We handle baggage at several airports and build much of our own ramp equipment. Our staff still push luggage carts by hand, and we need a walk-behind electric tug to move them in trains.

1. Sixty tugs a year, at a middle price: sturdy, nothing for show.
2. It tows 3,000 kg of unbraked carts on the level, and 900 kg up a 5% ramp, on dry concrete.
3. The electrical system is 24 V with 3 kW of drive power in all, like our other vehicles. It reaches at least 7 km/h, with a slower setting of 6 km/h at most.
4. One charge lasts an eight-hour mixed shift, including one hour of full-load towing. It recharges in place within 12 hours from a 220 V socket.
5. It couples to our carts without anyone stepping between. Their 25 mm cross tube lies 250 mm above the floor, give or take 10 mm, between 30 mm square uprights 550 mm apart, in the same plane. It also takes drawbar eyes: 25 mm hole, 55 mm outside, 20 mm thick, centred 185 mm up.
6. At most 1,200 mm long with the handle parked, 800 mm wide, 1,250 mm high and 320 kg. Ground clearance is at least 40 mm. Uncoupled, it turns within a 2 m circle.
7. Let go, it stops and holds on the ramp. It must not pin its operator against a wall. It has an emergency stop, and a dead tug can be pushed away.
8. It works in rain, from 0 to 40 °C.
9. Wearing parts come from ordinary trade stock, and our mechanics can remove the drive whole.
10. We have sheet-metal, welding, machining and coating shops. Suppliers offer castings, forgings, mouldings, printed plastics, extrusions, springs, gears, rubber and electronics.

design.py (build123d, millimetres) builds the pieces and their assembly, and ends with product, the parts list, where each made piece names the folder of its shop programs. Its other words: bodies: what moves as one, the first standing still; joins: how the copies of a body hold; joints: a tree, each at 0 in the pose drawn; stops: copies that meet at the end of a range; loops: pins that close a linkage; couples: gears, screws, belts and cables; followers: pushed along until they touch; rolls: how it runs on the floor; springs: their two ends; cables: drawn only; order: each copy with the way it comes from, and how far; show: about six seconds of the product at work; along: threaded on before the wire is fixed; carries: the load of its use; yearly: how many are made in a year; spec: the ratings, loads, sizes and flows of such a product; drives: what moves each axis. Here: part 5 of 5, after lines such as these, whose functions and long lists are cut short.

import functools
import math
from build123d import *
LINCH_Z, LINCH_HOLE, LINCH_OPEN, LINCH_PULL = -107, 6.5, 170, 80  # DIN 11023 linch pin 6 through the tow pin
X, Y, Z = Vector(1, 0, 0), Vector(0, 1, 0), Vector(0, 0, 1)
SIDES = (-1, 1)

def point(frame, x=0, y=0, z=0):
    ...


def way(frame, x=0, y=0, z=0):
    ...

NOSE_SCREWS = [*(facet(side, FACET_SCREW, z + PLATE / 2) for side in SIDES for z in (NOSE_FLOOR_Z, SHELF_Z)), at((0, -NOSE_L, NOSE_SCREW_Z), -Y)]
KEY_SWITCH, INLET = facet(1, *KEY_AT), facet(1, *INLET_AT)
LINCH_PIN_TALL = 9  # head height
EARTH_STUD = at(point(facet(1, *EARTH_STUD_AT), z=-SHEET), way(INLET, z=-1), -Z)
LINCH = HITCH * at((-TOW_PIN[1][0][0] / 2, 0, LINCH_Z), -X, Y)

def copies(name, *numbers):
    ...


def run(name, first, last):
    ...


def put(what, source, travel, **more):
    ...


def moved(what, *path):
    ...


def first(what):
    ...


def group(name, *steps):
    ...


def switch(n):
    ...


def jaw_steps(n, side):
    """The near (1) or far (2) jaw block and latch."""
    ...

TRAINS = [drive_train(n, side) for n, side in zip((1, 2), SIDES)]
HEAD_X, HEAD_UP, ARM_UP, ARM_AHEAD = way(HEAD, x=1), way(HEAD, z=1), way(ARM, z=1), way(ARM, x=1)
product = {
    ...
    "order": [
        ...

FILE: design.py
        put([*copies("Sensor post", 1, 2), *run("Board post", 1, 4), "Clip post-1", "Horn-1", "Fuse post-1", "Contactor-1", "Fuse block-1"], Z, 150), put(["Steering sensor-1", "Interlock board-1", "Cable clip-1"], Z, 150),
        put([*copies("Sensor screw", 1, 2), *run("Board screw", 1, 4), *copies("Contactor screw", 1, 2), *copies("Fuse block screw", 1, 2), "Loop clip screw-1"], Z, 150),
        put("Main fuse-1", Z, 80), put([*copies("Cable lug", 5, 6), "Tap lug-1"], Z, 80), put([*copies("Terminal bolt", 5, 6), "Fuse bolt-1"], Z, 80),
        put("Side panel-2", X, 60), put("Rear panel-1", Y, 30), put(run("Panel screw", 4, 6), -Y, 20), put(run("Panel screw", 10, 16), Y, 20),
        put(copies("Tie rod", 1, 2), Z, 330), put(copies("Clamp nut", 1, 2), Z, 330), moved("Battery-1", Y * 40, Z * 320), put("Battery-2", Z, 320),
        put("Battery clamp-1", Z, 90), put(copies("Washer M8", 3, 4), Z, 80), put(copies("Clamp nut", 3, 4), Z, 80), put("Tug plug-1", Z, 80), put(copies("Plug screw", 1, 2), Z, 80),
        put(run("Cable lug", 1, 4), Z, 80), put(run("Terminal bolt", 1, 4), Z, 90), put(run("Terminal cap", 1, 4), Z, 90),
        moved("Battery plug-1", Y * 30, Z * 80), put("Lid seal-1", Z, 20), put("Washer M8-2", Z, 60),
        group("lid", first("Lid-1"), put("Lid lug-1", -Z, 30), put(["Lock body-1", "Lock plug-1"], Z, 40), put("Lock nut-1", -Z, 40), put(["Hinge fixed leaf-1", "Hinge moving leaf-1"], Z, 20),
              put(run("Lid screw", 1, 4), Z, 20), put(run("Lid nut", 1, 4), -Z, 20), put("Washer M8-1", Y, 20), put(["Lid strut tube-1", "Lid strut rod-1"], Y, 30), put("Strut screw-1", Y, 30)),
        put("@lid", Z, 80), put(run("Rail screw", 1, 4), Z, 20), moved("Strut screw-2", Y * 30, X * -120), moved("Lock cam-1", Z * -6, X * -580),
        put("Side panel-1", -X, 60), put(run("Panel screw", 1, 3), -Y, 20), put(run("Panel screw", 7, 9), Y, 20),
        group("coupling", first("Cross bar-1"), put(copies("Coupling strut", 1, 2), -Y, 30), put(copies("Coupling foot", 1, 2), -Y, 30), put(copies("Jaw plate", 1, 2), Z, 30),
              put("Hitch jaw-1", -Z, 30), put("Hitch web-1", -Z, 30), put("Hitch jaw-2", -Z, 30), put(copies("Jaw fork", 1, 2), Y, 40), put("Tube plug-1", -X, 30), put("Tube plug-2", X, 30)),
        put("@coupling", Y, 200), put(run("Coupling washer", 1, 4), Y, 320), put(run("Coupling screw", 1, 4), Y, 320),
        *(step for n, side in zip((1, 2), SIDES) for step in jaw_steps(n, side)), put(run("Jaw screw", 1, 8), Z, 40), put("Strap anchor-1", -X, 30), put("Strap anchor-2", X, 30),
        put("Tow pin-1", Z, 140), put("Linch pin-1", -X, LINCH_PULL), put("Linch ring-1", -X, 30, turn={"at": list(point(LINCH, z=LINCH_PIN_TALL / 2)), "axis": list(way(LINCH, x=1)), "angle": LINCH_OPEN}),
        *(step for train in TRAINS for step in train["wheel"]),
        group("deck", first("Deck-1"), put("Deck seal-1", -Z, 20), put(["Stop body-1", "Stop head-1"], Z, 60), put("Charge gauge-1", Z, 50), put(["Panel nut-1", "Gauge ring-1"], -Z, 60)),
        put("@deck", Z, 100), put("Hub key-3", X, 10),
        group("head cover", first("Head cover-1"), put("Horn button-1", HEAD_UP, 45), put("Horn button nut-1", -HEAD_UP, 45)),
        group("belly switch", first("Switch carrier-1"), put(switch(3), HEAD_UP, 20), put(copies("Belly switch screw", 1, 2), HEAD_UP, 20)),
        group("head", first("Head shell-1"), put(copies("Neck insert", 1, 2), -X, 15), put(copies("Neck insert", 3, 4), X, 15),
              put(["Throttle sensor-1", "Throttle rotor-1"], HEAD_UP, 50), put("Cable clip-2", HEAD_UP, 50), put(["Throttle screw-1", "Head clip screw-1"], HEAD_UP, 60),
              moved(["Head socket-1", "Switch socket-1"], HEAD_X * 18, HEAD_UP * 40), moved(copies("Socket nut", 1, 2), HEAD_X * -13, HEAD_UP * 40),
              put(copies("Belly spring", 1, 2), HEAD_X, 25), put("Belly button-1", HEAD_X, 100), moved("Throttle bush-1", X * -12, HEAD_X * 60), moved("Throttle bush-2", X * 12, HEAD_X * 60),
              put(copies("Throttle wing", 1, 2), HEAD_X, 90), put("Throttle shaft-1", X, 160),
              put(copies("Wing insert", 1, 2), HEAD_X, 50), put(copies("Wing screw", 1, 2), HEAD_X, 50), put("@belly switch", HEAD_UP, 70), put("Carrier screw-1", HEAD_UP, 60)),
        group("arm", first("Tiller arm-1"), put("Arm back-1", -ARM_AHEAD, 20), put(switch(1), -ARM_UP, 80), put(switch(2), -ARM_UP, 80),
              *(put(copies(name, *pair), X * side, 20) for name in ("Switch washer", "Switch screw") for pair, side in (((1, 2), -1), ((3, 4), 1))),
              moved(copies("Switch nut", 1, 2), X * 6, ARM_UP * -70), moved(copies("Switch nut", 3, 4), X * -6, ARM_UP * -70)),
        # The tiller is cabled on the bench: the head cable's slim plug goes up through collar, arm and neck, and the split bush and the head's cover follow it.
        group("tiller", first("Steering collar-1"), put(copies("Clevis cheek", 1, 2), Z, 30), put("Pivot bush-1", -X, 25), put("Pivot bush-2", X, 25),
              put(["Tiller spring tube-1", "Tiller spring rod-1"], -Y, 50), put("Crank pin-1", X, 60), put(run("Clevis screw", 1, 4), -Z, 80),
              put("@arm", ARM_UP, 230), put("Pivot pin-1", -X, 70), put("Pivot clip-1", -ARM_AHEAD, 30), put(copies("Spring sleeve", 1, 2), ARM_UP, 70), put("Spring pin-1", -X, 70), put("Spring clip-1", -ARM_AHEAD, 20),
              put("@head", ARM_UP, 60), put(copies("Neck screw", 1, 2), -X, 20), put(copies("Neck screw", 3, 4), X, 20), put("Collar bush-1", -Z, 20),
              moved(["Head plug-1", "Switch plug-1"], HEAD_X * -8, HEAD_UP * 40), put("@head cover", HEAD_UP, 60), put(run("Head screw", 1, 4), HEAD_UP, 50)),
        put("@tiller", Z, 70), put("Collar set screw-1", X, 30),
        # The nose is still open while the head cable is latched into its clip and plugged into the board.
        group("nose", first("Nose cover-1"), *(put(copy, way(EARTH_STUD, z=1), 20) for copy in ("Earth stud-1", "Earth lug-2", "Lock washer-2", "Earth nut-1")),
              put("Mains inlet-1", way(INLET, z=1), 50), put("Inlet boot-1", way(INLET, z=-1), 40), put("Key switch-1", way(KEY_SWITCH, z=1), 60), put("Panel nut-2", way(KEY_SWITCH, z=-1), 50)),
        put("@nose", -Y, 260), put(copies("Nose screw", 1, 2), way(NOSE_SCREWS[0], z=1), 25), put(copies("Nose screw", 3, 4), way(KEY_SWITCH, z=1), 25), put("Nose screw-5", -Y, 25),
        put(run("Deck screw", 1, 4), Z, 25),
    ],
    "carries": [{"on": ["Tow pin-1"], "newtons": 1300, "way": [0, 1, 0]}, {"on": copies("Jaw hook", 1, 2), "newtons": 1300, "way": [0, 1, 0]},
                {"on": copies("Jaw fork", 1, 2), "newtons": 1300, "way": [0, -1, 0]}],
    "spec": {"size": [700, None, 1100], "grams": 280000, "volts": 24, "watts": 3000, "run_hours": 8,
             "loads": [{"joint": "near wheel", "newton_metres": 190}, {"joint": "far wheel", "newton_metres": 190}]},
    "show": [
        {"move": {"tiller": 45}, "seconds": 1},
        {"move": {"throttle": 25}, "seconds": 0.3},
        {"move": {"roll": 700}, "seconds": 1.7},
        {"move": {"steering": 60, "throttle": 0}, "seconds": 1},
        {"move": {"steering": -60}, "seconds": 1.2},
        {"move": {"steering": 0, "throttle": -25}, "seconds": 0.7},
        {"move": {"roll": 0}, "seconds": 1.5},
        {"move": {"tiller": 0, "throttle": 0}, "seconds": 0.8},
    ],
}
